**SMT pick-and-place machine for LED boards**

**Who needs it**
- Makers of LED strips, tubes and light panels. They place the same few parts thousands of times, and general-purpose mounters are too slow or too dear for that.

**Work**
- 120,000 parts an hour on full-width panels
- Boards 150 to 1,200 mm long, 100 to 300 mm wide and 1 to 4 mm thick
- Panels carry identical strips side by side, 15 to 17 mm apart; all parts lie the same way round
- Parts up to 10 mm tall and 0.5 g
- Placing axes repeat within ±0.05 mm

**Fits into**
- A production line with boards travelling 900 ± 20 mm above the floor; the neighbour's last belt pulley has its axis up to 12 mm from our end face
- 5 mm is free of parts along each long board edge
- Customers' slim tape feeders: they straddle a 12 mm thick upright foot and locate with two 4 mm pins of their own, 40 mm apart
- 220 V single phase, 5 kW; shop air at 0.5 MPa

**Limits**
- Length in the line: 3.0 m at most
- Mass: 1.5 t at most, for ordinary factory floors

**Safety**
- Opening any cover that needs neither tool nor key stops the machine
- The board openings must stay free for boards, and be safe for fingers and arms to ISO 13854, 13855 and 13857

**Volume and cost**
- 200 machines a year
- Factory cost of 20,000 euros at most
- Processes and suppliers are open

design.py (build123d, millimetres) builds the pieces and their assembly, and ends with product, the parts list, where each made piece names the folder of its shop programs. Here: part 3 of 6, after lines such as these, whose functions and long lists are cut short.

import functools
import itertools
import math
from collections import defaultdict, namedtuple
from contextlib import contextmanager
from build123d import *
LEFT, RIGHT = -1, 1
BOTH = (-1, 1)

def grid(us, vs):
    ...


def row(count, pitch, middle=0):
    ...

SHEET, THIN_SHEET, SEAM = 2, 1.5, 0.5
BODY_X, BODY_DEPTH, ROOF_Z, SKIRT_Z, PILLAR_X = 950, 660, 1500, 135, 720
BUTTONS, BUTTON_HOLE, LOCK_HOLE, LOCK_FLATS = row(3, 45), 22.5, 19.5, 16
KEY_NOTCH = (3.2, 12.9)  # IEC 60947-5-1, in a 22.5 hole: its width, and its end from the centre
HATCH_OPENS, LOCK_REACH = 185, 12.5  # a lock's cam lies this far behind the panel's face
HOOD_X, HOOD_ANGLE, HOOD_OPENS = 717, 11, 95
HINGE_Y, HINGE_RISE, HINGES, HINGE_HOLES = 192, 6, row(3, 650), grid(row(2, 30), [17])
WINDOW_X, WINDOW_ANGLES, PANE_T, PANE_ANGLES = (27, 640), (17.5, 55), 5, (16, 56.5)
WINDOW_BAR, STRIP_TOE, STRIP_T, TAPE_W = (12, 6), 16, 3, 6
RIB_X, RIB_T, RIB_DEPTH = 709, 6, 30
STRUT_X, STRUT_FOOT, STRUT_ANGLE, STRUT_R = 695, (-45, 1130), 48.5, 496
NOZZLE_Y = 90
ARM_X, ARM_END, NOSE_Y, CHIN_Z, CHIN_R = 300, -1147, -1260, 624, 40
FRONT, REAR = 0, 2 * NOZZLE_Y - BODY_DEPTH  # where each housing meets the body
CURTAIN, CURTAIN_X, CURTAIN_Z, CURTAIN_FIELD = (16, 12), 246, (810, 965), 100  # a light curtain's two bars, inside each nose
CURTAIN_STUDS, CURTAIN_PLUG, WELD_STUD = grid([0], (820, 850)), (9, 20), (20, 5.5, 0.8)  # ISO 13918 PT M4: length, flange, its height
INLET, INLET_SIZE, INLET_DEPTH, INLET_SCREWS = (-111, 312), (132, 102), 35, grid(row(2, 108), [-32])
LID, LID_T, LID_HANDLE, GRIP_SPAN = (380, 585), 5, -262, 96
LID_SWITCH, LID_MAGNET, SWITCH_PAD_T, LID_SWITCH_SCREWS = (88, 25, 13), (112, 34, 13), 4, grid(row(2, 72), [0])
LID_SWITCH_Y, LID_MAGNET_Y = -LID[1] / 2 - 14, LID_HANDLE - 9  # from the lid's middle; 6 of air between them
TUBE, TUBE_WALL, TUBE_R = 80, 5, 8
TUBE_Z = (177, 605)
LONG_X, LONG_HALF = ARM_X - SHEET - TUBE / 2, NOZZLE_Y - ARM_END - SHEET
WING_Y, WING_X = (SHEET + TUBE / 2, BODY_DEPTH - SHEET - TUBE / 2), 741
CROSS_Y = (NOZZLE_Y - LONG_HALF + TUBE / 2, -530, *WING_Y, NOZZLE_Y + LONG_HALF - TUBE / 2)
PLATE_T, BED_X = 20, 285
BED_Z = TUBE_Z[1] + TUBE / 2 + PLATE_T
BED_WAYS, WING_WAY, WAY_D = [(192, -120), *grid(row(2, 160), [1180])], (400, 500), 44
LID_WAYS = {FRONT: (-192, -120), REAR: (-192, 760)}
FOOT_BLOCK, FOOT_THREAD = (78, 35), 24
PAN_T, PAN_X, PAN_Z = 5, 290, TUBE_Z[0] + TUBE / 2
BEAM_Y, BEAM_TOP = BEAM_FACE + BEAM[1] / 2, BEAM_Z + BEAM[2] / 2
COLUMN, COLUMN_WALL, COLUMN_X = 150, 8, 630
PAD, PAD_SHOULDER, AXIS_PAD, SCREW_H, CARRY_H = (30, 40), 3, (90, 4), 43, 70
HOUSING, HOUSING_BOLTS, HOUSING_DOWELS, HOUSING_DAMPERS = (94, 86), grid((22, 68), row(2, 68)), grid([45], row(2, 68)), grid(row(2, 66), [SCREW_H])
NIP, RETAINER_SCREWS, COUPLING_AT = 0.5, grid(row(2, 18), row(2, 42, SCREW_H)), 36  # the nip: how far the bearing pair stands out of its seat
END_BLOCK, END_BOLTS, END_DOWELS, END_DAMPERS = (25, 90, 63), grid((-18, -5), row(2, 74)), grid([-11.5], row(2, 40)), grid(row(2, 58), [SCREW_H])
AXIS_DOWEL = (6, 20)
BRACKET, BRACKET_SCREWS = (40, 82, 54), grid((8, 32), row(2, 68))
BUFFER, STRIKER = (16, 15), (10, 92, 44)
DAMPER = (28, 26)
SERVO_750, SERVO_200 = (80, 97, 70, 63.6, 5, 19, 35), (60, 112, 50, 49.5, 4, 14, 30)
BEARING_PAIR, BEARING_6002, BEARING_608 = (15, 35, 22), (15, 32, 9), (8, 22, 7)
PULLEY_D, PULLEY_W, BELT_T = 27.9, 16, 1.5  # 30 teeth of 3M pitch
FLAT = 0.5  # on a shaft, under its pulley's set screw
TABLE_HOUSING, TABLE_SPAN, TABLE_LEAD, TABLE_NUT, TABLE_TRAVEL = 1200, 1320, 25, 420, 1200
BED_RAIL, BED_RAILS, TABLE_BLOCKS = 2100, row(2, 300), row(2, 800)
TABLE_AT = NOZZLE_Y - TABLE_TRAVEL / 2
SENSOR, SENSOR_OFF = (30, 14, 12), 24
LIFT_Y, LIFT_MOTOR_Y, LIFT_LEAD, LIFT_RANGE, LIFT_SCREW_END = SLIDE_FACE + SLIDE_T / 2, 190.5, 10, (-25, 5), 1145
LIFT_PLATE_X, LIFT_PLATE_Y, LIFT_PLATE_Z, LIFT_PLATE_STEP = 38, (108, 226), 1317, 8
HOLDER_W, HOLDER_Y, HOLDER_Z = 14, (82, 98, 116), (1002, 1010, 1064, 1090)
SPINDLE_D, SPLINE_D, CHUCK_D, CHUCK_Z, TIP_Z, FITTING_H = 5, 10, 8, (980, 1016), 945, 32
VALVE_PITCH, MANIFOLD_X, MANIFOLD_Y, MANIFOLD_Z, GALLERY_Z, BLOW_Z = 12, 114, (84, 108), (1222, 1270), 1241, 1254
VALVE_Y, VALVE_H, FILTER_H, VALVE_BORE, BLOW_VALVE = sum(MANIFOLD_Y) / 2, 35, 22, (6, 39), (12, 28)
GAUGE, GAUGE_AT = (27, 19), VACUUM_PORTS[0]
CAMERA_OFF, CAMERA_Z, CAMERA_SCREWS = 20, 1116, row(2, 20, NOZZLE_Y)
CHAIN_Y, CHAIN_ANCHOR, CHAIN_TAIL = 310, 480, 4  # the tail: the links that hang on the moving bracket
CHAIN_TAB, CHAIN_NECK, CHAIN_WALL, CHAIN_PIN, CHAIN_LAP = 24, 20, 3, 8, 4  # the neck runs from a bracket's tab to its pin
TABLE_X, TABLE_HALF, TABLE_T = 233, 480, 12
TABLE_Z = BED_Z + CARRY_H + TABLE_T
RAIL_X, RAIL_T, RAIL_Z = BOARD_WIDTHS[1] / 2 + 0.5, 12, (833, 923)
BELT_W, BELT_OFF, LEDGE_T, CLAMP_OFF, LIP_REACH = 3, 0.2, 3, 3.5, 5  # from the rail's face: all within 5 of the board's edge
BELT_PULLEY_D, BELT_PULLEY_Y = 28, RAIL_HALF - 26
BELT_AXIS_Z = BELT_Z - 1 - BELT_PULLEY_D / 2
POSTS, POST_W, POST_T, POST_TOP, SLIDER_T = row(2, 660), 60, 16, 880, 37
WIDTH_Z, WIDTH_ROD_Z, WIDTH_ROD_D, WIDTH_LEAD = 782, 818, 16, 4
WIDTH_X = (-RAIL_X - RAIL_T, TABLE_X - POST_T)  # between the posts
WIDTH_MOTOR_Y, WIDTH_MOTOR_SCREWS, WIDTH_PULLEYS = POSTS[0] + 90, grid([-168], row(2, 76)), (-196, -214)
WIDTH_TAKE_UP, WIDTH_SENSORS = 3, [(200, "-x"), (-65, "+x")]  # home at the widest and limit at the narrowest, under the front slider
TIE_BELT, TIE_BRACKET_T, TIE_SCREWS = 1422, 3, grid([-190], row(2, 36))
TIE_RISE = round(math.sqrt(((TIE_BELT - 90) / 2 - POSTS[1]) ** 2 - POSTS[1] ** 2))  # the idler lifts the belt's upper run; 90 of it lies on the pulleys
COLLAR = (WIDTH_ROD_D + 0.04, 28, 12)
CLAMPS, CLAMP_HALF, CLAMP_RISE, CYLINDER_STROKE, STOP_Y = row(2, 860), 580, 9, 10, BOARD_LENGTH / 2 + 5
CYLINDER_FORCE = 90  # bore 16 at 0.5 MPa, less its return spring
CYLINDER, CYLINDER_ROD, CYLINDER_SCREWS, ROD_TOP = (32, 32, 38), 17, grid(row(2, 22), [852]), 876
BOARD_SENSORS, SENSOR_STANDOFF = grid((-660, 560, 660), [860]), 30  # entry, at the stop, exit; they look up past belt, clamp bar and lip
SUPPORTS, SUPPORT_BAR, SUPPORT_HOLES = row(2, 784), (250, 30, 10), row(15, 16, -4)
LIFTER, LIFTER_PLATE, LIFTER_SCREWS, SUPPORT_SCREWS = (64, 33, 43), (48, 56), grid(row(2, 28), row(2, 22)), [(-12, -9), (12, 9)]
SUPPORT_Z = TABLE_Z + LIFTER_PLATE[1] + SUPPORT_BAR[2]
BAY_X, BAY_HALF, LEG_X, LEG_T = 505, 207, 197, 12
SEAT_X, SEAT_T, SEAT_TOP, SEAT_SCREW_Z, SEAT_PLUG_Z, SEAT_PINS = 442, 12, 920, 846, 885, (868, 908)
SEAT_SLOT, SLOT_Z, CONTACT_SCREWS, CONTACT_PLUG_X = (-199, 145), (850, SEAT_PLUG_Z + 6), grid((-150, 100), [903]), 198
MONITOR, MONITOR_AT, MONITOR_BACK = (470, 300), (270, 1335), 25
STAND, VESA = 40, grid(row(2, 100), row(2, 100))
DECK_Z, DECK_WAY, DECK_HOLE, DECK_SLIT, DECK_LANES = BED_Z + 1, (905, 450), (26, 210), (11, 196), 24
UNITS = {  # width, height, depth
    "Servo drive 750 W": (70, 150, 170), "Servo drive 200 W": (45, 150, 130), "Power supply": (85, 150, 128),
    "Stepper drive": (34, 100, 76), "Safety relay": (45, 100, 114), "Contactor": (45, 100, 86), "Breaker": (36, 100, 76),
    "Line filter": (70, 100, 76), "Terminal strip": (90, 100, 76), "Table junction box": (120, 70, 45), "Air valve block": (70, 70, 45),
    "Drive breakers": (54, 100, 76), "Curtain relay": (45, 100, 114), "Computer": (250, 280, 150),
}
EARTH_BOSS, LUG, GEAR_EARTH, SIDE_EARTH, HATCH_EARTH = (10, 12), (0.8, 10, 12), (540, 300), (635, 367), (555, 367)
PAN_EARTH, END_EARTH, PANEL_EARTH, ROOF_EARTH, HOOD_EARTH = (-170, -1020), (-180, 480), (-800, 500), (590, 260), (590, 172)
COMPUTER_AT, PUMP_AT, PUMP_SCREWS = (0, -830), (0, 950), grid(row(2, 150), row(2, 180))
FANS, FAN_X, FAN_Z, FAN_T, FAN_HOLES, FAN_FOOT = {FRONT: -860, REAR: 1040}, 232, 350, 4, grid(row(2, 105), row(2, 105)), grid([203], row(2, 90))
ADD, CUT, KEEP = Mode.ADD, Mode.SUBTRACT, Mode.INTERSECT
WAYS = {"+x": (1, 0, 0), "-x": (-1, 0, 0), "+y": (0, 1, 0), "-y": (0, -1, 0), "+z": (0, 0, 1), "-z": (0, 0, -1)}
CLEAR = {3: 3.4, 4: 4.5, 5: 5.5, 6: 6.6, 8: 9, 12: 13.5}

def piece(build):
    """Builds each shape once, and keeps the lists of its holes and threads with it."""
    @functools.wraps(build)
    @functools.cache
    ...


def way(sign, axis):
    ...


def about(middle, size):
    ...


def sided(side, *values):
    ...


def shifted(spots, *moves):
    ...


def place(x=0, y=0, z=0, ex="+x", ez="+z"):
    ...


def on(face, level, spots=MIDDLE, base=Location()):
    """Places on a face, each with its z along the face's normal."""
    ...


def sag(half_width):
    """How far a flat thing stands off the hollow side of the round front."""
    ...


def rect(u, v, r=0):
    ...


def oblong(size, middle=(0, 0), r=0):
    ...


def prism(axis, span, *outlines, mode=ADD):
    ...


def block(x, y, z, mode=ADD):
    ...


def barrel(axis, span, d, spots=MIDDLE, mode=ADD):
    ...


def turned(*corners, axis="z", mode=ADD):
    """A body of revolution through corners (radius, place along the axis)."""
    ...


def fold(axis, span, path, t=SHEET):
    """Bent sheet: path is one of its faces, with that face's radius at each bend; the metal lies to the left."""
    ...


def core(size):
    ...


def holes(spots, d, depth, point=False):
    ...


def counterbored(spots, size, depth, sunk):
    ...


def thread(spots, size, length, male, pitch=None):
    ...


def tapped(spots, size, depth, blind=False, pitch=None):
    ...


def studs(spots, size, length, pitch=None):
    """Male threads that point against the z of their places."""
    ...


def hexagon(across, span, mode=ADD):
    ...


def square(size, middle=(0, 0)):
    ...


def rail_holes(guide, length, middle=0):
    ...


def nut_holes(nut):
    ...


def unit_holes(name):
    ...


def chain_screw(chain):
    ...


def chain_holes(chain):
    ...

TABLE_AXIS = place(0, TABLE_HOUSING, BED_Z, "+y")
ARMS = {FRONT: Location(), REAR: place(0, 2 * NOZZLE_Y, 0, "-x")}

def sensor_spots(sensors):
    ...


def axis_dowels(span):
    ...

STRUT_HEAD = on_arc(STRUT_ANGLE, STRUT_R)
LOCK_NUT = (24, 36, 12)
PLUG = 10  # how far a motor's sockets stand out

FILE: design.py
@piece
def make_cable_entry():
    """Snaps into the deck; its brushes close round the cables, which lie in a row in its slit."""
    (w, h), clip = DECK_HOLE, 0.5
    with BuildPart() as entry:
        prism("z", (0, 5), oblong((w + 14, h + 14), r=6))
        prism("z", (-SHEET, 0), oblong(DECK_HOLE, r=3))
        prism("z", (-SHEET - 3, -SHEET), oblong((w + 2 * clip, h - 20)))
        prism("z", (-SHEET - 3, 5), oblong(DECK_SLIT, r=3), mode=CUT)
    return entry.part


@piece
def make_pane_tape():
    """As it lies between strip and pane, squeezed by a third."""
    edges, gap = (STRIP_TOE - TAPE_W, STRIP_TOE), WINDOW_BAR[1] + sag(WINDOW_BAR[0] / 2) - PANE_T
    with BuildPart() as tape:
        prism("x", about(0, WINDOW_X[1] - WINDOW_X[0] - 4), [*((y, 0) for y in edges), *((y, gap - sag(y)) for y in reversed(edges))])
    return tape.part


@piece
def make_dowel(d, length):
    r, end = d / 2, d / 10
    with BuildPart() as dowel:
        turned((0, 0), (r - end, 0), (r, end), (r, length - end), (r - end, length), (0, length))
    return dowel.part


@piece
def make_sleeve(bore, outside, length):
    with BuildPart() as sleeve:
        turned(*rect((bore / 2, outside / 2), (0, length)))
    return sleeve.part


def make_bearing_ring(bearing, outer):
    bore, outside, width = bearing
    split = bore + 0.32 * (outside - bore)
    return make_sleeve(split + 0.1, outside, width) if outer else make_sleeve(bore, split, width)


@piece
def make_ring_nut(size, outside, height, pitch):
    with BuildPart() as nut:
        barrel("z", (0, height), outside)
        tapped(on("+z", height), size, height, pitch=pitch)
        prism("z", (height / 2, height), *(oblong((2, 3), (side * outside / 2, 0)) for side in BOTH), mode=CUT)
    return nut.part


@piece
def make_collar():
    bore, outside, width = COLLAR
    with BuildPart() as collar:
        turned(*rect((bore / 2, outside / 2), (0, width)))
        tapped(on("+x", outside / 2, [(0, width / 2)]), 6, (outside - bore) / 2 + 1)
    return collar.part


@piece
def make_levelling_foot():
    top = TUBE_Z[0] - TUBE / 2 - 6
    with BuildPart() as foot:
        turned((0, 0), (50, 0), (50, 14, 4), (38, 30, 20), (20, 42, 6), (17, 54), (0, 54))
        hexagon(30, (54, 68))
        studs(on("+z", top), FOOT_THREAD, top - 68)
    return foot.part


def rail_section(guide, play=0.0):
    w, h = guide[0] / 2 + play, guide[1] + play
    half = [(w, -play), (w, 0.35 * guide[1]), (w - 2, 0.45 * guide[1]), (w - 2, 0.6 * guide[1]), (w, 0.72 * guide[1]), (w, h)]
    return half + [(-y, z) for y, z in reversed(half)]


def rail_seat(guide):
    """How high a rail's screw heads bear."""
    return {5: 9, 3: 5.5}[guide[3]]


@piece
def make_guide_rail(guide, length):
    with BuildPart() as rail:
        prism("x", about(0, length), rail_section(guide))
        counterbored(on("+z", guide[1], grid(rail_holes(guide, length), [0])), guide[3], guide[1], guide[1] - rail_seat(guide))
    return rail.part


@piece
def make_guide_block(guide):
    _, _, _, size, length, width, height, (along, across) = guide
    with BuildPart() as runner:
        block(about(0, length * 0.68), about(0, width), (4.3, height))
        block(about(0, length), about(0, width - 1), (4.5, height - 0.6))  # end caps with their wipers
        prism("x", about(0, length), rail_section(guide, 0.05), mode=CUT)
        tapped(on("+z", height, grid(row(2, along), row(2, across))), size, size + 2)
    return runner.part


@piece
def make_ball_screw(nut, span, lead=0):
    r, collar = nut[0] / 2, 8
    with BuildPart() as screw:
        turned((0, -collar), (9.75, -collar), (9.75, 0), (7.5, 0), (7.5, 34), (6, 34), (6, 53.5), (5.5, 54), (0, 54), axis="x")
        turned((0, -span - 12), (7, -span - 12), (7.5, -span - 11.5), (7.5, -span), (9.75, -span), (9.75, 2 - span), (0, 2 - span), axis="x")
        thread(on("+x", 34), 15, 13, True)
        if lead:
            turns = (span - 2 - collar) / lead
            with BuildSketch(Plane.YZ.offset(2 - span), mode=Mode.PRIVATE) as section:
                Circle(r - 0.2)
                with Locations((r + 4.5, 0), (-r - 4.5, 0)):
                    Circle(7, mode=CUT)
            one = Solid.extrude_linear_with_rotation(section.sketch.face(), (2 - span, 0, 0), (lead, 0, 0), 360)
            add([Pos(k * lead, 0, 0) * one for k in range(round(turns))])
        else:
            barrel("x", (2 - span, -collar), 2 * r)  # its ball track is left plain
    return screw.part


@piece
def make_ball_nut(nut):
    """z = 0 is the face of the flange that bears."""
    screw, body, flange, flats, thick, length, _, size = nut
    with BuildPart() as shell:
        barrel("z", (0, thick), flange)
        block(about(0, flange), about(0, flats), (0, thick), KEEP)
        barrel("z", (thick - length, 0), body - 0.04)
        holes(on("+z", thick), screw + 0.1, length)
        holes(on("+z", thick, nut_holes(nut)), CLEAR[size], thick)
    return shell.part


@piece
def make_lift_screw():
    """z = 0 is the shoulder under its bearings. Its ball track is left plain."""
    length = LIFT_PLATE_Z - 2 * BEARING_608[2] - LIFT_SCREW_END
    with BuildPart() as screw:
        turned((0, -length), (5, -length), (6, 1 - length), (6, 0), (4, 0), (4, 36.5), (3.5, 37), (0, 37))
        thread(on("+z", 21), 8, 8, True, 1)
        block((4 - FLAT, 4), about(0, 8), (23, 37), CUT)
    return screw.part


@piece
def make_width_screw():
    """Its ball track is left plain."""
    near, far = WIDTH_X
    with BuildPart() as screw:
        turned((0, WIDTH_PULLEYS[1] - PULLEY_W), (4, WIDTH_PULLEYS[1] - PULLEY_W), (4, near), (6, near), (6, far), (4, far), (4, far + 8), (0, far + 8), axis="x")
        block((WIDTH_PULLEYS[1] - PULLEY_W, WIDTH_PULLEYS[0]), about(0, 8), (4 - FLAT, 4), CUT)
    return screw.part


def motor_sockets(motor):
    """Power and encoder sockets, on the +y side."""
    return [(0, motor[0] / 2 + PLUG, z) for z in (-28, 16 - motor[1])]


@piece
def make_motor(motor):
    """The stator, with z = 0 at its flange. Servos are bolted through their flange, steppers have tapped holes."""
    flange, length, pilot, spacing, size, shaft, _ = motor
    half, servo = flange / 2, flange >= 60
    cut = flange - spacing + 8 if servo else 4
    with BuildPart() as case:
        prism("z", (-8, 0), oblong((flange, flange), r=4))
        prism("z", (-length, -8), [(x * a, y * b) for x, y, flip in ((1, 1, 1), (-1, 1, -1), (-1, -1, 1), (1, -1, -1)) for a, b in ((half, half - cut), (half - cut, half))[::flip]])
        barrel("z", (0, 3 if servo else 2), pilot - 0.04)
        for x, y, z in motor_sockets(motor)[:1 + servo]:
            block(about(x, 16), (half, y), about(z, 18))
        holes(on("+z", 3), shaft + 0.1, 11)
        holes(on("+z", -8), flange / 2 + 0.6, length - 30)
        holes(on("+z", 22 - length), shaft + 0.1, 12)
        if servo:
            holes(on("+z", 0, square(spacing)), CLEAR[size], 8)
        else:
            tapped(on("+z", 0, square(spacing)), size, 7)
    return case.part


@piece
def make_rotor(motor):
    flange, length, _, _, _, shaft, reach = motor
    with BuildPart() as rotor:
        turned((0, 11 - length), (shaft / 2, 11 - length), (shaft / 2, 22.05 - length), (flange / 4, 22.05 - length), (flange / 4, -8.05),
               (shaft / 2, -8.05), (shaft / 2, reach - 0.5), (shaft / 2 - 0.5, reach), (0, reach))
        if motor != SERVO_750:
            block((shaft / 2 - FLAT, shaft / 2), about(0, shaft), (reach - 15, reach), CUT)
    return rotor.part


COUPLING_SCREWS, COUPLING_SEAT = grid([14], (7, 37)), 4  # across the slit of each hub

@piece
def make_coupling():
    with BuildPart() as coupling:
        turned((6, 0), (20, 0), (20, 16), (17, 16), (17, 28), (20, 28), (20, 44), (9.5, 44), (9.5, 21), (6, 21))
        for hub, relief in (((0, 14), (13, 14)), ((30, 44), (30, 31))):
            block(about(0, 1.5), (0, 20), hub, CUT)
            block((0, 20), (0, 20), relief, CUT)
        holes(on("+x", 20, COUPLING_SCREWS), 9, 20 - COUPLING_SEAT)
        holes(on("+x", COUPLING_SEAT, COUPLING_SCREWS), CLEAR[5], COUPLING_SEAT)
        tapped(on("+x", -0.75, COUPLING_SCREWS), 5, 12)
    return coupling.part


@piece
def make_toothed_pulley(bore, flanged=True):
    """A motor's pulley has no flanges, so that the slack belt slides onto it. The teeth are left plain."""
    r = PULLEY_D / 2
    with BuildPart() as pulley:
        turned(*rect((bore / 2, r), (0, PULLEY_W)))
        for span in ((0, 2.5), (PULLEY_W - 2.5, PULLEY_W)) * flanged:
            turned(*rect((r, 16), span))
        tapped(on("+x", r, [(0, PULLEY_W / 2)]), 4, r - bore / 2 + 1)
    return pulley.part


@piece
def make_tie_idler():
    r = PULLEY_D / 2
    with BuildPart() as idler:
        turned((5.05, 0), (16, 0), (16, 2.5), (r, 2.5), (r, PULLEY_W - 2.5), (16, PULLEY_W - 2.5), (16, PULLEY_W), (5.05, PULLEY_W))
    return idler.part


@piece
def make_tie_belt():
    half, width = POSTS[1], 10
    with BuildPart() as belt:
        for reach, mode in ((PULLEY_D / 2 + BELT_T, ADD), (PULLEY_D / 2, CUT)):
            with BuildSketch(Plane.XY.offset(-width / 2)):
                Polygon((0, 0), (2 * half, 0), (half, TIE_RISE), align=None)
                offset(amount=reach)
            extrude(amount=width, mode=mode)
    return belt.part


@piece
def make_belt(centres, d, width, thick):
    with BuildPart() as belt:
        prism("z", about(0, width), rect((-d / 2 - thick, centres + d / 2 + thick), about(0, d + 2 * thick), d / 2 + thick))
        prism("z", about(0, width), rect((-d / 2, centres + d / 2), about(0, d), d / 2), mode=CUT)
    return belt.part


@piece
def make_flat_pulley(bore, driven):
    """z = 0 is the conveyor rail's face, which guides the belt's other edge."""
    r, flange = BELT_PULLEY_D / 2, BELT_OFF + BELT_W + 0.3
    with BuildPart() as pulley:
        turned((bore / 2, 0.3), (r, 0.3), (r, flange), (r + 0.8, flange), (r + 0.8, 6.7), (bore / 2, 6.7))
        if driven:
            turned(*rect((bore / 2, 7), (6.7, 12)))
            tapped(on("+x", 7, [(0, 9.3)]), 3, 5.5)
    return pulley.part


@piece
def make_idler_axle(shoulder=0.25, end=6.75, stud=10):
    with BuildPart() as axle:
        turned((0, 0), (6, 0), (6, shoulder), (5, shoulder), (5, end), (6.5, end), (6.5, end + 2.25), (0, end + 2.25))
        hexagon(4, (end - 1.75, end + 2.25), CUT)
        studs(on("+z", 0), 6, stud)
    return axle.part


def make_tie_axle():
    return make_idler_axle(1.95, PULLEY_W + 2.05, 12)


@piece
def make_buffer():
    with BuildPart() as buffer:
        turned((0, 0), (BUFFER[0] / 2, 0), (BUFFER[0] / 2, BUFFER[1], 2), (0, BUFFER[1]))
        studs(on("+z", 0), 5, 8)
    return buffer.part


@piece
def make_damper():
    r, length = DAMPER[0] / 2, DAMPER[1]
    with BuildPart() as damper:
        turned((0, 0), (r - 3, 0), (r + 0.8, length / 2, 20), (r - 3, length), (0, length))
        holes(on("+z", length), 12, length - 7)
        studs(on("+z", 0), 6, 8)
    return damper.part


@piece
def make_lid_switch():
    *size, thick = LID_SWITCH
    with BuildPart() as switch:
        prism("z", (0, thick), oblong(size, r=3))
        holes(on("+z", thick, LID_SWITCH_SCREWS), CLEAR[4], thick)
    return switch.part


@piece
def make_lid_magnet():
    """It hangs under the lid on the screws of the lid's handle."""
    *size, thick = LID_MAGNET
    with BuildPart() as magnet:
        prism("z", (-thick, 0), oblong(size, (0, LID_MAGNET_Y), 3))
        holes(on("+z", 0, grid(row(2, GRIP_SPAN), [LID_HANDLE])), CLEAR[5], thick)
    return magnet.part


@piece
def make_light_curtain(side):
    """Emitter or receiver. y = 0 lies on the nose; the window looks across the mouth, and the plug points down."""
    (depth, thick), (low, top), (plug, reach) = CURTAIN, CURTAIN_Z, CURTAIN_PLUG
    with BuildPart() as bar:
        prism("z", CURTAIN_Z, oblong(CURTAIN, (0, thick / 2), 1.5))
        block(about(-side * depth / 2, 1), about(thick / 2, 6), (top - CURTAIN_FIELD + 2, top - 2), CUT)
        barrel("z", (low - reach, low), plug, [(0, thick / 2)])
        holes(on("+y", thick, CURTAIN_STUDS), CLEAR[4], thick)
        holes(on("-y", 0, CURTAIN_STUDS), WELD_STUD[1] + 2, 2 * WELD_STUD[2])
    return bar.part


@piece
def make_sensor():
    length, width, height = SENSOR
    with BuildPart() as sensor:
        prism("y", about(0, width), [(-length / 2, 0), (length / 2, 0), (length / 2, 8), (-5, 8), (-5, height), (-length / 2, height)])
        holes(on("+z", 8), CLEAR[3], 8)
    return sensor.part


@piece
def make_spline_shaft():
    """z = 0 is the holder's top."""
    low = CHUCK_Z[1] - HOLDER_Z[3]
    with BuildPart() as shaft:
        barrel("z", (low, 0), SPINDLE_D)
        studs(on("+z", low) + on("-z", 0), 4, 7)
        holes(on("+z", 7), 2, 14 - low)
    return shaft.part


@piece
def make_tube_fitting():
    with BuildPart() as fitting:
        turned((0, 0), (5, 0), (5, FITTING_H - 4), (3.5, FITTING_H - 4), (3.5, FITTING_H - 2), (5, FITTING_H - 2), (5, FITTING_H), (0, FITTING_H))
        holes(on("+z", FITTING_H), 2.5, FITTING_H)
        tapped(on("-z", 0), 4, 8)
    return fitting.part


@piece
def make_nozzle():
    length = CHUCK_Z[0] - TIP_Z
    with BuildPart() as nozzle:
        turned((0, 0), (6.5, 0), (6.5, -3), (3, -6), (3, -20), (1.6, -24), (1.6, -length), (0, -length))
        studs(on("-z", 0), 5, 6)
        holes(on("+z", 6), 1, length + 6)
    return nozzle.part


@piece
def make_valve():
    """Its stem opens the nozzle, at its tip, to the vacuum gallery or to the blow-off gallery. Its two O-rings are drawn squeezed to the bore."""
    (bore, depth), top, gallery = VALVE_BORE, MANIFOLD_Z[1], core(10) / 2
    with BuildPart() as valve:
        barrel("z", (0.5 - depth, 0), 3.5)
        for middle in ((GALLERY_Z + BLOW_Z) / 2 - top, (GALLERY_Z - gallery - top - depth) / 2):
            barrel("z", about(middle, 4), bore - 0.2)
            barrel("z", about(middle, 1.4), bore)
        studs(on("+z", 0), 8, 6)
        turned((0, 0), (5.5, 0), (5.5, VALVE_H - 5), (3.5, VALVE_H - 5), (3.5, VALVE_H), (0, VALVE_H))
    return valve.part


@piece
def make_gauge():
    size, depth = GAUGE
    with BuildPart() as gauge:
        prism("z", (0, depth), oblong((size, size), r=1.5))
        prism("z", (depth - 1, depth), oblong((size - 7, size - 7), r=1), mode=CUT)
        studs(on("+z", 0), 5, 6)
    return gauge.part


@piece
def make_port_fitting(d, length, size, bore):
    with BuildPart() as fitting:
        turned((0, 0), (d / 2, 0), (d / 2, length - 4), (d / 2 - 1.5, length - 4), (d / 2 - 1.5, length), (0, length))
        studs(on("+z", 0), size, 6)
        holes(on("+z", length), bore, length + 6)
    return fitting.part


@piece
def make_camera():
    """x = 0 is its mounting face; it looks along -z."""
    axis = [(CAMERA_OFF, 0)]
    with BuildPart() as camera:
        block((0, CAMERA_OFF + 14.5), about(0, 29), about(0, 42))
        barrel("z", (-61, -21), 24, axis)
        barrel("z", (-76, -61), 30, axis)  # ring light
        holes(on("-z", -76, axis), 20, 14)
        barrel("z", (21, 27), 12, axis)
        tapped(on("-x", 0, grid([y - NOZZLE_Y for y in CAMERA_SCREWS], [0])), 3, 6)
    return camera.part


@piece
def make_cylinder():
    """x = 0 is its mounting face, z = 0 its underside with the port."""
    width, length, height = CYLINDER
    axis = [(CYLINDER_ROD, 0)]
    with BuildPart() as barrel_body:
        prism("z", (0, height), rect((0, width), about(0, length), 2))
        holes(on("+z", height, axis), 8.1, 6)
        holes(on("+z", height - 6, axis), 16, 7 + CYLINDER_STROKE)
        barrel("z", (-8, 0), 8, axis)
        holes(on("+x", width, shifted(CYLINDER_SCREWS, (0, -RAIL_Z[0]))), CLEAR[4], width)
    return barrel_body.part


@piece
def make_piston():
    top, low = ROD_TOP - RAIL_Z[0], CYLINDER[2] - 13 - CYLINDER_STROKE
    with BuildPart() as piston:
        turned((0, low), (7.95, low), (7.95, low + 7), (4, low + 7), (4, top), (0, top))
        tapped(on("+z", top), 4, 9)
    return piston.part


LIFTER_RODS = grid(row(2, 46), [0])


@piece
def make_lifter():
    """z = 0 is its mounting face. Its stroke is set for the board's thickness; the adjuster is left out."""
    *size, height = LIFTER
    with BuildPart() as case:
        prism("z", (0, height), oblong(size, r=2))
        holes(on("+z", height, LIFTER_RODS), 10.05, height)
        holes(on("+z", height), 8.1, 6)
        holes(on("+z", height - 6), 16, 7 + CYLINDER_STROKE)
        tapped(on("-z", 0, LIFTER_SCREWS), 4, 8)
    return case.part


@piece
def make_lifter_plate():
    low = LIFTER[2] - 13 - CYLINDER_STROKE
    with BuildPart() as plate:
        prism("z", LIFTER_PLATE, oblong((LIFTER[0] - 2, SUPPORT_BAR[1]), r=2))
        barrel("z", (2, LIFTER_PLATE[0]), 10, LIFTER_RODS)
        turned((0, low), (7.95, low), (7.95, low + 7), (4, low + 7), (4, LIFTER_PLATE[0]), (0, LIFTER_PLATE[0]))
        tapped(on("+z", LIFTER_PLATE[1], SUPPORT_SCREWS), 4, LIFTER_PLATE[1] - LIFTER_PLATE[0])
    return plate.part


def chain_frame(chain, span, eye=None, pin=None):
    """Side plates and cross bars: outer plates with eyes toward -x, inner plates with pins toward +x. The stops are left out."""
    width, half = chain[0], chain[1] / 2
    block(span, about(0, width), (-half, half))
    block(span, about(0, width - 2 * CHAIN_WALL), about(0, 2 * (half - CHAIN_WALL)), mode=CUT)
    for side in BOTH:
        outer, lap, gap, inner = (side * (width / 2 - depth) for depth in (0, CHAIN_WALL / 2, CHAIN_WALL / 2 + 0.1, CHAIN_WALL))
        if eye is not None:
            block((eye, span[0]), (lap, outer), (-half, half))
            barrel("y", (lap, outer), 2 * half, [(eye, 0)])
            barrel("y", (lap, outer), CHAIN_PIN + 0.2, [(eye, 0)], CUT)
        if pin is not None:
            block((span[1], pin), (inner, gap), (-half, half))
            barrel("y", (inner, gap), 2 * half, [(pin, 0)])
            barrel("y", (gap, outer), CHAIN_PIN, [(pin, 0)])


@piece
def make_chain_link(chain):
    lap, pitch = chain[1] / 2 + CHAIN_LAP, chain[3]
    with BuildPart() as link:
        chain_frame(chain, (lap, pitch - lap), eye=0, pin=pitch)
    return link.part


@piece
def make_chain_bracket(chain, moving):
    """Its tab lies on z = 0 and ends at x = 0. The fixed one has pins, the moving one eyes."""
    half = chain[1] / 2
    with BuildPart() as neck:
        if moving:
            chain_frame(chain, (half + CHAIN_LAP, CHAIN_NECK), eye=0)
        else:
            chain_frame(chain, (-CHAIN_NECK, -half - CHAIN_LAP), pin=0)
    with BuildPart() as bracket:
        add(Pos(CHAIN_NECK, 0, half) * Rot(0, 180 if moving else 0, 0) * neck.part)
        block((-CHAIN_TAB, 0), about(0, chain[0]), (0, CHAIN_WALL))
        holes(on("+z", CHAIN_WALL, chain_holes(chain)), CLEAR[chain_screw(chain)[0]], CHAIN_WALL)
    return bracket.part


@piece
def make_contact_strip(side):
    with BuildPart() as strip:
        prism("y", (0, 8), rect(sided(side, SEAT_SLOT[0], CONTACT_PLUG_X + 6), (SEAT_PLUG_Z - 12, SEAT_PLUG_Z + 26), 2))
        holes(on("+y", 8, [(side * x, z) for x, z in CONTACT_SCREWS]), CLEAR[4], 8)
        block(about(side * CONTACT_PLUG_X, 12), (8, 18), about(SEAT_PLUG_Z, 20))
    return strip.part


@piece
def make_unit(name):
    """A cased electric unit: z = 0 is its back, with a fixing ear and a terminal block at each end."""
    width, height, depth = UNITS[name]
    with BuildPart() as unit:
        block(about(0, width), about(0, height - 12), (0, depth))
        block(about(0, min(width, 60)), about(0, height + 26), (0, 2))
        block(about(0, width - 4), about(0, height), (10, min(depth, 150) - 4))
        prism("z", (depth - 1.5, depth), oblong((width * 0.6, height * 0.2), (0, height * 0.25)), mode=CUT)
        if name.startswith("Servo"):  # cooling fins
            prism("x", (width / 2 - 8, width / 2), *(rect(about(0, height), (z, z + 4)) for z in range(76, depth - 10, 9)), mode=CUT)
        holes(on("+z", 2, unit_holes(name)), CLEAR[4], 2)
    return unit.part


@piece
def make_vacuum_pump():
    with BuildPart() as pump:
        prism("z", (0, 5), oblong((180, 220), r=10))
        block(about(0, 90), about(0, 160), (5, 50))
        barrel("y", (-40, 130), 124, [(0, 90)])
        barrel("y", (-130, -40), 140, [(0, 90)])
        block(about(0, 60), (20, 90), (140, 185))
        barrel("y", (-145, -130), 18, grid(row(2, 60), [110]))
        holes(on("+z", 5, PUMP_SCREWS), CLEAR[5], 5)
    return pump.part


@piece
def make_fan():
    with BuildPart() as fan:
        prism("z", (0, 25), oblong((120, 120), r=7))
        holes(on("+z", 25), 114, 25)
        barrel("z", (0, 25), 42)
        with PolarLocations(38, 7):
            with Locations((0, 0, 12.5)):
                Box(42, 24, 1.5, rotation=(35, 0, 0))
        holes(on("+z", 25, FAN_HOLES), CLEAR[4], 25)
    return fan.part


@piece
def make_air_unit():
    """Filter and regulator on their bracket; y = 0 bears on the pocket, and the inlet looks through it."""
    with BuildPart() as unit:
        block(about(0, 124), (0, 6), (-42, 20))
        block(about(0, 44), (6, 50), about(0, 40))
        barrel("z", (-85, -20), 38, [(0, 28)])
        barrel("z", (20, 62), 30, [(0, 28)])
        barrel("y", (-6, 50), 20)
        block(about(0, 48), (50, 62), about(0, 20))  # three outlets for 6 mm tube
        holes(on("-y", -6), 10, 18)  # push-in socket for 10 mm tube
        tapped(on("-y", 0, INLET_SCREWS), 4, 6)
    return unit.part


@piece
def make_hinge_leaf(fixed):
    """The leaf lies on z = 0 toward +y; the pin runs along x."""
    spans = ((-25, -12.5), (12.5, 25)) if fixed else ((-12.4, 12.4),)
    with BuildPart() as leaf:
        prism("z", (0, 3), rect((-25, 25), (6.5, 25), 2))
        for span in spans:
            barrel("x", span, 11, [(0, HINGE_RISE)])
            block(span, (2, 9), (0, 4))
        barrel("x", (-25, 25), 5 if fixed else 5.1, [(0, HINGE_RISE)], ADD if fixed else CUT)
        holes(on("+z", 3, HINGE_HOLES), CLEAR[4], 3)
    return leaf.part


def strut_length(opening):
    hinge = Pos(0, HINGE_Y, ROOF_Z + HINGE_RISE)
    return math.dist(STRUT_FOOT, tuple((hinge * Rot(-opening, 0, 0) * hinge.inverse() * Pos(0, *STRUT_HEAD)).position)[1:])


STRUT_TUBE, STRUT_PISTON, STRUT_STROKE = 265, (35, 43), strut_length(HOOD_OPENS) - strut_length(0)


@piece
def make_strut_part(tube):
    """The eye is at the origin, and the rest runs along +z. The piston meets the gland when the hood is wide open."""
    gland, boss = STRUT_PISTON[1] + STRUT_STROKE, RIB_X - STRUT_X - 0.1 if tube else 5
    with BuildPart() as part:
        barrel("x", (-5, boss), 16)
        if tube:
            turned((0, 6), (4, 6), (4, 16), (8, 20), (8, STRUT_TUBE), (3.05, STRUT_TUBE), (3.05, gland), (6.5, gland), (6.5, 30), (0, 30))
        else:
            barrel("z", (6, strut_length(0) - STRUT_PISTON[0]), 6)
            barrel("z", [strut_length(0) - z for z in STRUT_PISTON], 12.9)
        holes(on("+x", boss), 8.1, boss + 5)
    return part.part


@piece
def make_shoulder_screw():
    """z = 0 is its shoulder."""
    length = RIB_X - STRUT_X + 5.1
    with BuildPart() as screw:
        turned((0, 0), (4, 0), (4, length), (6.5, length), (6.5, length + 5.5), (0, length + 5.5))
        hexagon(4, (length + 2, length + 5.5), CUT)
        studs(on("+z", 0), 6, 8)
    return screw.part


@piece
def make_strut_pin(reach):
    with BuildPart() as pin:
        turned((0, 0), (6, 0), (6, reach - 5.1), (4, reach - 5.1), (4, reach + 5.1), (6, reach + 5.1), (6, reach + 8), (0, reach + 8))
        studs(on("+z", 0), 6, 9.5)
    return pin.part


@piece
def make_panel_unit(head, size, length, pitch, keyed=False):
    """A button or switch for a round hole: head is its outline (radius, height) above the panel."""
    with BuildPart() as unit:
        turned((0, 0), *head, (0, head[-1][1]))
        studs(on("+z", 0), size, 12, pitch)
        if length > 12:
            barrel("z", (-length, -12), size - 2)
        if keyed:
            block(about(0, KEY_NOTCH[0] - 0.2), (0, KEY_NOTCH[1] - 0.2), (0.2 - SHEET, 0))
    return unit.part


BUTTON_L, STOP_L = 32, 45


def make_push_button():
    return make_panel_unit(((13, 0), (13, 2), (10.5, 3), (9.5, 3), (9.5, 4.5)), 22, BUTTON_L, 1)


def make_stop_base():
    return make_panel_unit(((27, 0), (27, 3), (20, 12), (14, 14)), 22, STOP_L, 1)


def make_isolator():
    return make_panel_unit(((32, 0), (32, 10), (14, 12), (12, 32)), 22, 60, 1, True)


@piece
def make_stop_knob():
    with BuildPart() as knob:
        turned((0, 14), (11, 14), (11, 26), (19, 28), (19, 38, 6), (0, 40))
    return knob.part


@piece
def make_gland():
    with BuildPart() as gland:
        hexagon(24, (0, 6))
        turned((0, 6), (11, 6), (11, 22, 5), (0, 22))
        studs(on("+z", 0), 20, 10)
        holes(on("+z", 22), 13, 32)
    return gland.part


@piece
def make_lock(handle):
    """The housing. A hatch's handle is one with it and does not swing out."""
    with BuildPart() as lock:
        if handle:
            prism("z", (0, 4), rect(about(0, 26), (-90, 18), 6))
            prism("z", (4, 7), rect(about(0, 16), (-84, 12), 5))
        else:
            turned((0, 0), (12.5, 0), (12.5, 2), (10, 4), (0, 4))
        studs(on("+z", 0), 19, LOCK_REACH - 0.1)
        for side in BOTH:
            block(sided(side, LOCK_FLATS / 2, LOCK_HOLE / 2), about(0, LOCK_HOLE), (-LOCK_REACH, 0), CUT)
        holes(on("+z", 7), 12.1, 7 + LOCK_REACH)
        holes(on("+z", 7), 14.1, 6)
        prism("z", (-LOCK_REACH, 3 - LOCK_REACH), [(-1, -1), (8.4, -1), (8.4, 8.4, 8), (-1, 8.4)], mode=CUT)
    return lock.part


@piece
def make_lock_barrel():
    """Its lug turns a quarter in the housing's notch."""
    with BuildPart() as plug:
        turned((0, -LOCK_REACH), (6, -LOCK_REACH), (6, 1.05), (7, 1.05), (7, 4), (0, 4))
        block((0, 8), about(0, 2), (-LOCK_REACH, 2.9 - LOCK_REACH))
        block(about(0, 2), about(0, 10), (1, 4), CUT)
        block(about(0, 8), about(0, 8), (-LOCK_REACH - 3, -LOCK_REACH))
        tapped(on("-z", -LOCK_REACH - 3), 4, 9)
    return plug.part


@piece
def make_lock_cam():
    span = (-LOCK_REACH - 3, -LOCK_REACH)
    with BuildPart() as cam:
        prism("z", span, rect((-10, 45), about(0, 18), 5))
        block(about(0, 8.1), about(0, 8.1), span, CUT)
        barrel("z", (span[0] - 1, span[0]), 16)
        holes(on("+z", span[0]), CLEAR[4], 1)
    return cam.part


TOWER_D, TOWER_LENS, TOWER_LENS_Z = 45, 52, 178


@piece
def make_tower_base():
    with BuildPart() as base:
        turned((0, 0), (26, 0), (26, 8), (14, 14), (14, 55), (8, 55), (8, 128), (TOWER_D / 2, 140), (TOWER_D / 2, TOWER_LENS_Z), (0, TOWER_LENS_Z))
        barrel("y", about(0, 32), 44, [(0, 66)])  # the knuckle on which it folds for shipping is left rigid
        studs(on("+z", 0), 20, 12)
    return base.part


@piece
def make_tower_lens():
    with BuildPart() as lens:
        turned((0, 0), (TOWER_D / 2 - 1, 0), (TOWER_D / 2, 1), (TOWER_D / 2, TOWER_LENS - 1), (TOWER_D / 2 - 1, TOWER_LENS), (0, TOWER_LENS))
    return lens.part


@piece
def make_tower_cap():
    with BuildPart() as cap:
        turned((0, 0), (TOWER_D / 2, 0), (TOWER_D / 2, 14, 6), (0, 16))
    return cap.part


@piece
def make_grip():
    half = GRIP_SPAN / 2
    with BuildPart() as grip:
        fold("y", about(0, 14), [(half + 6, 0), (half + 6, 32, 18), (-half - 6, 32, 18), (-half - 6, 0)], 12)
        tapped(on("-z", 0, grid((-half, half), [0])), 5, 10)
    return grip.part


@piece
def make_monitor():
    """y = 0 is its VESA 100 face."""
    width, height = MONITOR
    with BuildPart() as monitor:
        prism("y", (-42, -22), oblong(MONITOR, r=6))
        prism("y", (-22, 0), oblong((width - 130, height - 90), r=25))
        prism("y", (-42, -39), oblong((width - 32, height - 42), (0, 5)), mode=CUT)
        prism("y", (-34, -14), [(-55, 50 - height / 2), (-55, -height / 2), (-75, -height / 2 - 55), (75, -height / 2 - 55), (55, -height / 2), (55, 50 - height / 2)])
        tapped(on("+y", 0, VESA), 4, 8)
    return monitor.part


@piece
def make_keyboard():
    with BuildPart() as keyboard:
        prism("x", about(0, 365), [(-68, 0), (68, 0), (68, 22, 3), (-68, 16, 3)])
        with Locations((0, 0, 20)):
            with GridLocations(19, 20, 18, 6):
                Box(16, 16, 10, rotation=(2.5, 0, 0))
    return keyboard.part


@piece
def make_mouse():
    with BuildPart() as mouse:
        prism("z", (0, 36), oblong((60, 110), r=26))
        fillet(mouse.edges().group_by(Axis.Z)[-1], 20)
    return mouse.part


# =====================================================================================================================
# Putting it together: every copy gets its place, its body and its step in the order of assembly.
# Screws that turn with a shaft or ride on heads, table and hood are set with thread locker, the threads in the manifold with sealant
places, bodies, benches = defaultdict(list), defaultdict(list, frame=[]), [[]]
joins, joints, stops, couples, drives, springs, loops, tools, cables = ([] for _ in range(9))
Chain, chains = namedtuple("Chain", "sizes at end sense links hinges"), {}
earth_points = {}


def numbers(vector):
    return [round(v, 3) + 0.0 for v in vector]


def heading(at, toward="+z"):
    return numbers((at * Pos(*WAYS[toward])).position - at.position)


def copy_of(body, name, at):
    places[name].append(at)
    bodies[body].append(f"{name}-{len(places[name])}")
    return bodies[body][-1]


def step(copies, comes, travel, then=()):
    """then: further moves on the way out, where the first one ends inside the machine."""
    comes = list(WAYS[comes]) if isinstance(comes, str) else comes
    way_in = {"path": [[v * travel for v in comes], *map(list, then)]} if then else {"from": comes, "travel": travel}
    benches[-1].append({"put": copies, **way_in})
    return copies


def put(body, name, at, comes=None, travel=60, then=()):
    """One copy; it comes along its own z unless told otherwise."""
    return put_each(body, name, [at], comes, travel, then)[0]


def put_each(body, name, spots, comes=None, travel=60, then=()):
    return step([copy_of(body, name, at) for at in spots], comes or heading(spots[0]), travel, then)


def put_unit(at, *parts, comes=None, travel=60):
    """The parts (body, name) or (body, name, place) of one bought unit."""
    return step([copy_of(*(*part, at)[:3]) for part in parts], comes or heading(at), travel)


def screws(body, kind, size, length, spots, travel=None, then=()):
    return put_each(body, f"{kind} screw M{size}x{length}", spots, None, travel or length + 2, then)


def wind(body, name, at):
    benches[-1].append({"put": [copy_of(body, name, at)], "in_place": "wound"})
    return bodies[body][-1]


@contextmanager
def bench(name, comes, travel, then=()):
    """What is put in here is built aside, and then goes in as one."""
    benches.append([])
    yield
    steps = benches.pop()
    benches[-1].append({"group": name, "steps": steps})
    step(["@" + name], comes, travel, then)


def join(how, first, *others):
    joins.extend([first, other, how] for other in others)
    return first


def joint(name, kind, carrier, at, axis, span=None, **more):
    """The body that a joint moves has the joint's name."""
    joints.append({"name": name, "type": kind, "on": carrier, "moves": name, "at": numbers(at.position),
                   "axis": list(WAYS[axis]) if isinstance(axis, str) else axis, **({"range": list(span)} if span else {}), **more})


def drive(name, by, rated, peak, speed, brake=False):
    drives.append({"joint": name, "by": by, "rated": rated, "peak": peak, "speed": speed, "brake": brake})


def flipped(at, depth):
    """The same spot on the far side of a wall."""
    return at * Pos(0, 0, -depth) * Rot(180, 0, 0)


def panel_unit(body, name, at, wall, nut="Ring nut M22", travel=50):
    unit = put(body, name, at, travel=travel)
    put(body, nut, flipped(at, wall), travel=travel)
    return unit


def clinch_nuts(body, sheet, spots, then=()):
    join("press", sheet, *put_each(body, "Clinch nut M4", spots, travel=5, then=then))


def grommets(name, wall, spots):
    join("snap", wall, *put_each("frame", name, spots, travel=30))


def earth_point(name, body, sheet, at, wires=1):
    """A boss welded on before coating, with a ring lug for each wire and a screw of its own."""
    join("weld", put(body, "Earth boss", at, travel=10), sheet)
    *lugs, screw = (at * Pos(0, 0, EARTH_BOSS[1] + k * LUG[0]) * Rot(0, 0, 120 * k) for k in range(wires + 1))
    for lug in lugs:
        put(body, "Ring lug", lug, travel=15)
    put(body, "Earth screw", screw, travel=15)
    earth_points[name] = [lug * Pos(LUG[1], 0, LUG[2]) for lug in lugs]


def bearing(name, fixed, turning, at):
    return put_unit(at, (fixed, name + " outer ring"), (turning, name + " inner ring"), travel=30)


def guide(name, size, fixed, at, length, blocks, screw_length):
    """The rail is screwed down, then its blocks (body, place along it) are run on from one end."""
    put(fixed, name + " rail", at, travel=40)
    screws(fixed, "Cap", size[3], screw_length, on("+z", rail_seat(size), grid(rail_holes(size, length), [0]), at))
    step([copy_of(body, name + " block", at * Pos(u, 0, 0)) for body, u in blocks], heading(at, "-x"), length / 2 + blocks[-1][1] + size[4])


def chain_lie(chain, end):
    """The pins lie on a U whose bend stands where the last pin comes to the moving bracket: pins (x, z), and the bend at each."""
    _, height, radius, pitch, count, _ = chain

    def on_u(s, low):
        turn = min(max(s - low, 0) / radius, math.pi)
        return CHAIN_NECK + min(s, low) - max(s - low - math.pi * radius, 0) + radius * math.sin(turn), height / 2 + radius * (1 - math.cos(turn))

    low = (count * pitch - math.pi * radius + end) / 2
    for _ in range(6):
        s, pins = 0, [on_u(0, low)]
        while len(pins) <= count:
            for _ in range(6):
                s += pitch - math.dist(on_u(s, low), pins[-1])
            pins.append(on_u(s, low))
        low += (CHAIN_NECK + end - pins[-1][0]) / 2
    slopes = [abs(math.degrees(math.atan2(b[1] - a[1], b[0] - a[0]))) for a, b in zip(pins, pins[1:])]
    return pins, [b - a for a, b in zip([0] + slopes, slopes + [180])]


def drag_chain(kind, chain, at, body, end, sense, comes):
    """at: the fixed bracket, with the loop toward +x; end: the moving one's x, which goes with the body's joint in this sense."""
    pins, bends = chain_lie(chain, end)
    brackets = {"frame": at, body: at * Pos(end, 0, 2 * chain[2])}
    links = {f"{body} chain {k + 1}": at * Pos(x, 0, z) * Rot(0, -sum(bends[:k + 1]), 0) for k, (x, z) in enumerate(pins[:-1])}
    with bench(body + " chain", comes, chain[0] + 3, [(0, 0, 150)]):
        put("frame", kind + " chain anchor", at)
        for name, spot in links.items():
            benches[-1].append({"put": [copy_of(name, kind + " chain link", spot)], "in_place": "opened"})
        benches[-1].append({"put": [copy_of(body, kind + " chain end", brackets[body])], "in_place": "opened"})
    near, far = list(links)[:-CHAIN_TAIL], list(links)[:-CHAIN_TAIL - 1:-1]
    for names, first, turns, pin, axis in ((near, "frame", bends, 0, "-y"), (far, body, bends[::-1], chain[3], "+y")):
        for name, carrier, bend in zip(names, [first, *names], turns):
            joint(name, "hinge", carrier, links[name] * Pos(pin, 0, 0), heading(at, axis), numbers((-bend, chain[5] - bend)), limp=True)
    loops.append({"between": [near[-1], far[-1]], "at": numbers(links[far[-1]].position), "axis": heading(at, "-y")})
    for holder, spot in brackets.items():
        screws(holder, "Button", *chain_screw(chain), on("+z", CHAIN_WALL, chain_holes(chain), spot))
    chains[body] = Chain(chain, at, end, sense, links, [*near, None, *far[::-1]])


def sensor(body, at, name="Proximity sensor", length=16):
    put(body, name, at, travel=20)
    screws(body, "Cap", 3, length, [at * Pos(0, 0, 8)])


def toothed_pulley(body, bore, at, kind="Toothed"):
    pulley = put(body, f"{kind} pulley {bore}", at, travel=45)
    screws(body, "Set", 4, 6, on("+x", bore / 2 - FLAT + 6, [(0, PULLEY_W / 2)], at))
    return pulley


def weld_axis_pads(host, base, span):
    join("weld", host, put("frame", "Housing pad", base), put("frame", "Block pad", base * Pos(-span, 0, 0)))


def weld_frame():
    posts, decks, wings = [], [], {}
    for z in TUBE_Z:
        deck = {}
        for side in BOTH:
            deck[side] = put("frame", "Long tube", place(side * LONG_X, NOZZLE_Y, z, "+y", way(side, "z")), "+z", 100)
            for k, y in enumerate(WING_Y):
                at = place(side * (WING_X + ARM_X - SHEET) / 2, y, z, way(side, "x"), way(side * (1 - 2 * k), "z"))
                deck[side, y] = join("weld", put("frame", "Wing tube", at, "+z", 100), deck[side])
            end = place(side * (WING_X - TUBE / 2), BODY_DEPTH / 2, z, "+y", way(side, "z"))
            join("weld", put("frame", "End tube", end, "+z", 100), *(deck[side, y] for y in WING_Y))
        for y in CROSS_Y:
            join("weld", put("frame", "Cross tube", place(0, y, z), travel=100), deck[LEFT], deck[RIGHT])
        decks.append(deck)
        if not posts:
            corners = [(side * LONG_X, y, side) for side in BOTH for y in CROSS_Y] + [(side * (WING_X - TUBE / 2), y, (side, y)) for side in BOTH for y in WING_Y]
            for arm, name in ((FRONT, "Front pan"), (REAR, "Rear pan")):
                pan = join("weld", put("frame", name, Pos(0, 0, PAN_Z)), deck[LEFT], deck[RIGHT])
                earth_point(("pan", arm), "frame", pan, ARMS[arm] * Pos(*PAN_EARTH, PAN_Z + PAN_T), 3)
            posts = put_each("frame", "Frame post", [place(x, y, sum(TUBE_Z) / 2, "+z", "+x") for x, y, _ in corners], "+z")
    for post, (_, _, tube) in zip(posts, corners):
        join("weld", post, *(deck[tube] for deck in decks))
    bed = join("weld", put("frame", "Bed", Location()), deck[LEFT], deck[RIGHT])
    for side in BOTH:
        wing = wings[side] = put("frame", "Wing plate", place(0, 0, BED_Z - PLATE_T / 2, way(side, "x"), way(side, "z")), "+z")
        join("weld", wing, bed, *(deck[side, y] for y in WING_Y))
        join("weld", wing, *put_each("frame", "Shelf leg", [Pos(side * BAY_X + x, 0, 0) for x in (-LEG_X, LEG_X)]))
        join("weld", wing, put("frame", "Column pad", Pos(side * COLUMN_X, BEAM_Y, BED_Z)))
    join("weld", bed, *put_each("frame", "Bed pad", [place(x, NOZZLE_Y, BED_Z, "+y") for x in BED_RAILS]))
    weld_axis_pads(bed, TABLE_AXIS, TABLE_SPAN)
    feet = [corner for corner in corners if corner[1] not in (CROSS_Y[1], WING_Y[1]) or abs(corner[0]) > ARM_X]
    under = TUBE_Z[0] - TUBE / 2
    for foot, (_, _, tube) in zip(put_each("frame", "Foot block", [Pos(x, y, under) for x, y, _ in feet], "-z"), feet):
        join("weld", foot, decks[0][tube])
    for k, (x, y, _) in enumerate(feet):
        with bench(f"foot {k + 1}", "-z", 40):
            put("frame", "Levelling foot", Pos(x, y, 0))
            put("frame", "Lock nut M24", Pos(x, y, under - FOOT_BLOCK[1] - LOCK_NUT[2]))
    grommets("Bed grommet", bed, on("+z", BED_Z, [*BED_WAYS, *LID_WAYS.values()]))
    for side, wing in wings.items():
        grommets("Bed grommet", wing, [Pos(side * WING_WAY[0], WING_WAY[1], BED_Z)])

def screw_axis(name, kind, host, base, span, nut, nut_at, lead, rpm, sockets, axis):
    """Servo, coupling, bearings, ball screw and nut, built on a bench, set on the dowels of their milled pads and bolted on as one."""
    turning, out = name + " screw", heading(base, "+x")
    along = lambda u, toward="+x": base * place(u, 0, SCREW_H, "+y", toward)
    bracket, nut_flange = base * Pos(nut_at, 0, 0), along(nut_at + BRACKET[0])
    join("press", host, *put_each("frame", "Axis dowel", on("+z", -AXIS_DOWEL[1] / 2, axis_dowels(span), base), travel=20))
    with bench(name + " drive", heading(base), 120):
        screw, shell = put_unit(base, (turning, kind + " screw", base * Pos(0, 0, SCREW_H)), (name, kind + " nut", nut_flange))
        put(name, kind + " nut bracket", bracket, heading(base, "-x"), span + nut_at + 70)
        put(name, kind + " striker", nut_flange * Pos(0, 0, nut[4]), travel=20 - nut_at)
        screws(name, "Cap", nut[7], 30, on("+z", nut[4] + STRIKER[0], nut_holes(nut), nut_flange))
        with bench(name + " housing", out, 80):
            put("frame", "Motor housing", base)
            bearing("Bearing pair", "frame", turning, along(BEARING_PAIR[2], "-x"))
            put("frame", "Bearing retainer", base, heading(base, "-x"))
            screws("frame", "Cap", 4, 12, on("-x", -4, RETAINER_SCREWS, base))
            put_each("frame", "Damper", on("-x", NIP, HOUSING_DAMPERS, base), travel=15)
        put(turning, "Bearing nut M15", along(BEARING_PAIR[2]), travel=100)
        coupling = base * place(COUPLING_AT, 0, SCREW_H, "+z", "+x")
        hubs = put(turning, "Coupling", coupling, travel=80)
        flange = base * place(HOUSING[0], 0, SCREW_H, sockets, "-x")
        motor = put_unit(flange, ("frame", "Axis servo"), (turning, "Axis servo rotor"), comes=out)
        screws("frame", "Cap", 5, 16, on("-z", -8, square(SERVO_750[3]), flange))
        screws(turning, "Cap", 5, 12, on("+x", COUPLING_SEAT, COUPLING_SCREWS, coupling), 30)
        join("clamp", hubs, screw, motor[1])
        far = base * Pos(-span, 0, 0)
        with bench(name + " end block", heading(base, "-x"), 30):
            support = put("frame", "End block", far)
            outer, _ = bearing("Bearing 6002", "frame", turning, along(-span - BEARING_6002[2] - 1))  # the journal slides in it as the screw warms
            put_each("frame", "Damper", on("+x", 1, END_DAMPERS, far), travel=15)
        join("press", outer, support)
    screws("frame", "Cap", 8, 100, on("+z", HOUSING[1], HOUSING_BOLTS, base))
    screws("frame", "Cap", 6, 75, on("+z", END_BLOCK[2], END_BOLTS, far))
    joint(turning, "hinge", "frame", along(0), axis)
    couples.append({"follows": turning, "drive": name, "ratio": -360 / lead, "between": [screw, shell], "unit": True})
    thrust = 2 * math.pi * 0.9 * 1000 / lead  # newtons for each newton metre
    drive(name, motor, round(2.39 * thrust), round(7.1 * thrust), rpm * lead // 60)


def fit_sensors(base, sensors):
    for at in on("+z", 0, sensor_spots(sensors), base):
        sensor("frame", at)


def belt_motor_place(side):
    return Pos(0, TABLE_AT, 0) * place(side * (RAIL_X + RAIL_T), -BELT_PULLEY_Y, BELT_AXIS_Z, way(side, "y"), way(-side, "x"))


WIDTH_MOTOR = place(WIDTH_X[0] - POST_T + 3, TABLE_AT + WIDTH_MOTOR_Y, WIDTH_Z, "+z", "-x")


def width_sensor_places():
    return [place(x, TABLE_AT + POSTS[0], TABLE_Z, lead) for x, lead in WIDTH_SENSORS]


def board_sensor_places():
    return [place(SENSOR_STANDOFF - RAIL_X, TABLE_AT + y, z, "-z", "+x") for y, z in BOARD_SENSORS]


def fit_width_belts(home):
    """The stepper drives the front screw, and the tie belt the rear one."""
    at = lambda k, y, z=WIDTH_Z: home * place(WIDTH_PULLEYS[k], y, z, "+z", "-x")
    with bench("tie idler", "+z", 130):
        put("table", "Tie bracket", home)
        idle = at(1, 0, WIDTH_Z + TIE_RISE)
        _, idler = put_unit(idle, ("table", "Tie axle", idle * Pos(0, 0, -2)), ("tie idler", "Tie idler"))
        put("table", "Nut M6", flipped(idle, 2 + TIE_BRACKET_T), travel=15)
    screws("table", "Cap", 4, 12, on("+z", TABLE_Z + TIE_BRACKET_T, TIE_SCREWS, home))
    for k, (follower, y, kind, name) in enumerate((("width rotor", WIDTH_MOTOR_Y, "Plain", "Width belt"), ("rear width screw", POSTS[1], "Toothed", "Tie belt"))):
        pulleys = [toothed_pulley(follower, 8, at(k, y), kind), toothed_pulley("front width screw", 8, at(k, POSTS[0]))]
        belt = wind("table", name, home * place(WIDTH_PULLEYS[k] - PULLEY_W / 2, POSTS[0], WIDTH_Z, "+y", "+x"))
        couples.append({"follows": follower, "drive": "front width screw", "between": pulleys, "belt": belt})
    couples.append({"follows": "tie idler", "drive": "front width screw", "between": [idler, pulleys[1]], "belt": belt})
    joint("tie idler", "hinge", "table", idle, "+x")


def fit_support_lift(home):
    for y in SUPPORTS:
        at, top = home * Pos(0, y, TABLE_Z), home * Pos(0, y, SUPPORT_Z)
        cylinder = put_unit(at, ("table", "Guided cylinder"), ("support", "Guided piston"))
        screws("table", "Cap", 4, 18, on("-z", -TABLE_T, LIFTER_SCREWS, at))
        put("support", "Support bar", top)
        screws("support", "Countersunk", 4, 16, on("+z", 0, SUPPORT_SCREWS, top))
    joint("support", "slide", "table", at * Pos(0, 0, LIFTER[2]), "+z", (0, CYLINDER_STROKE))
    drive("support", cylinder, len(SUPPORTS) * CYLINDER_FORCE, len(SUPPORTS) * CYLINDER_FORCE, 100)
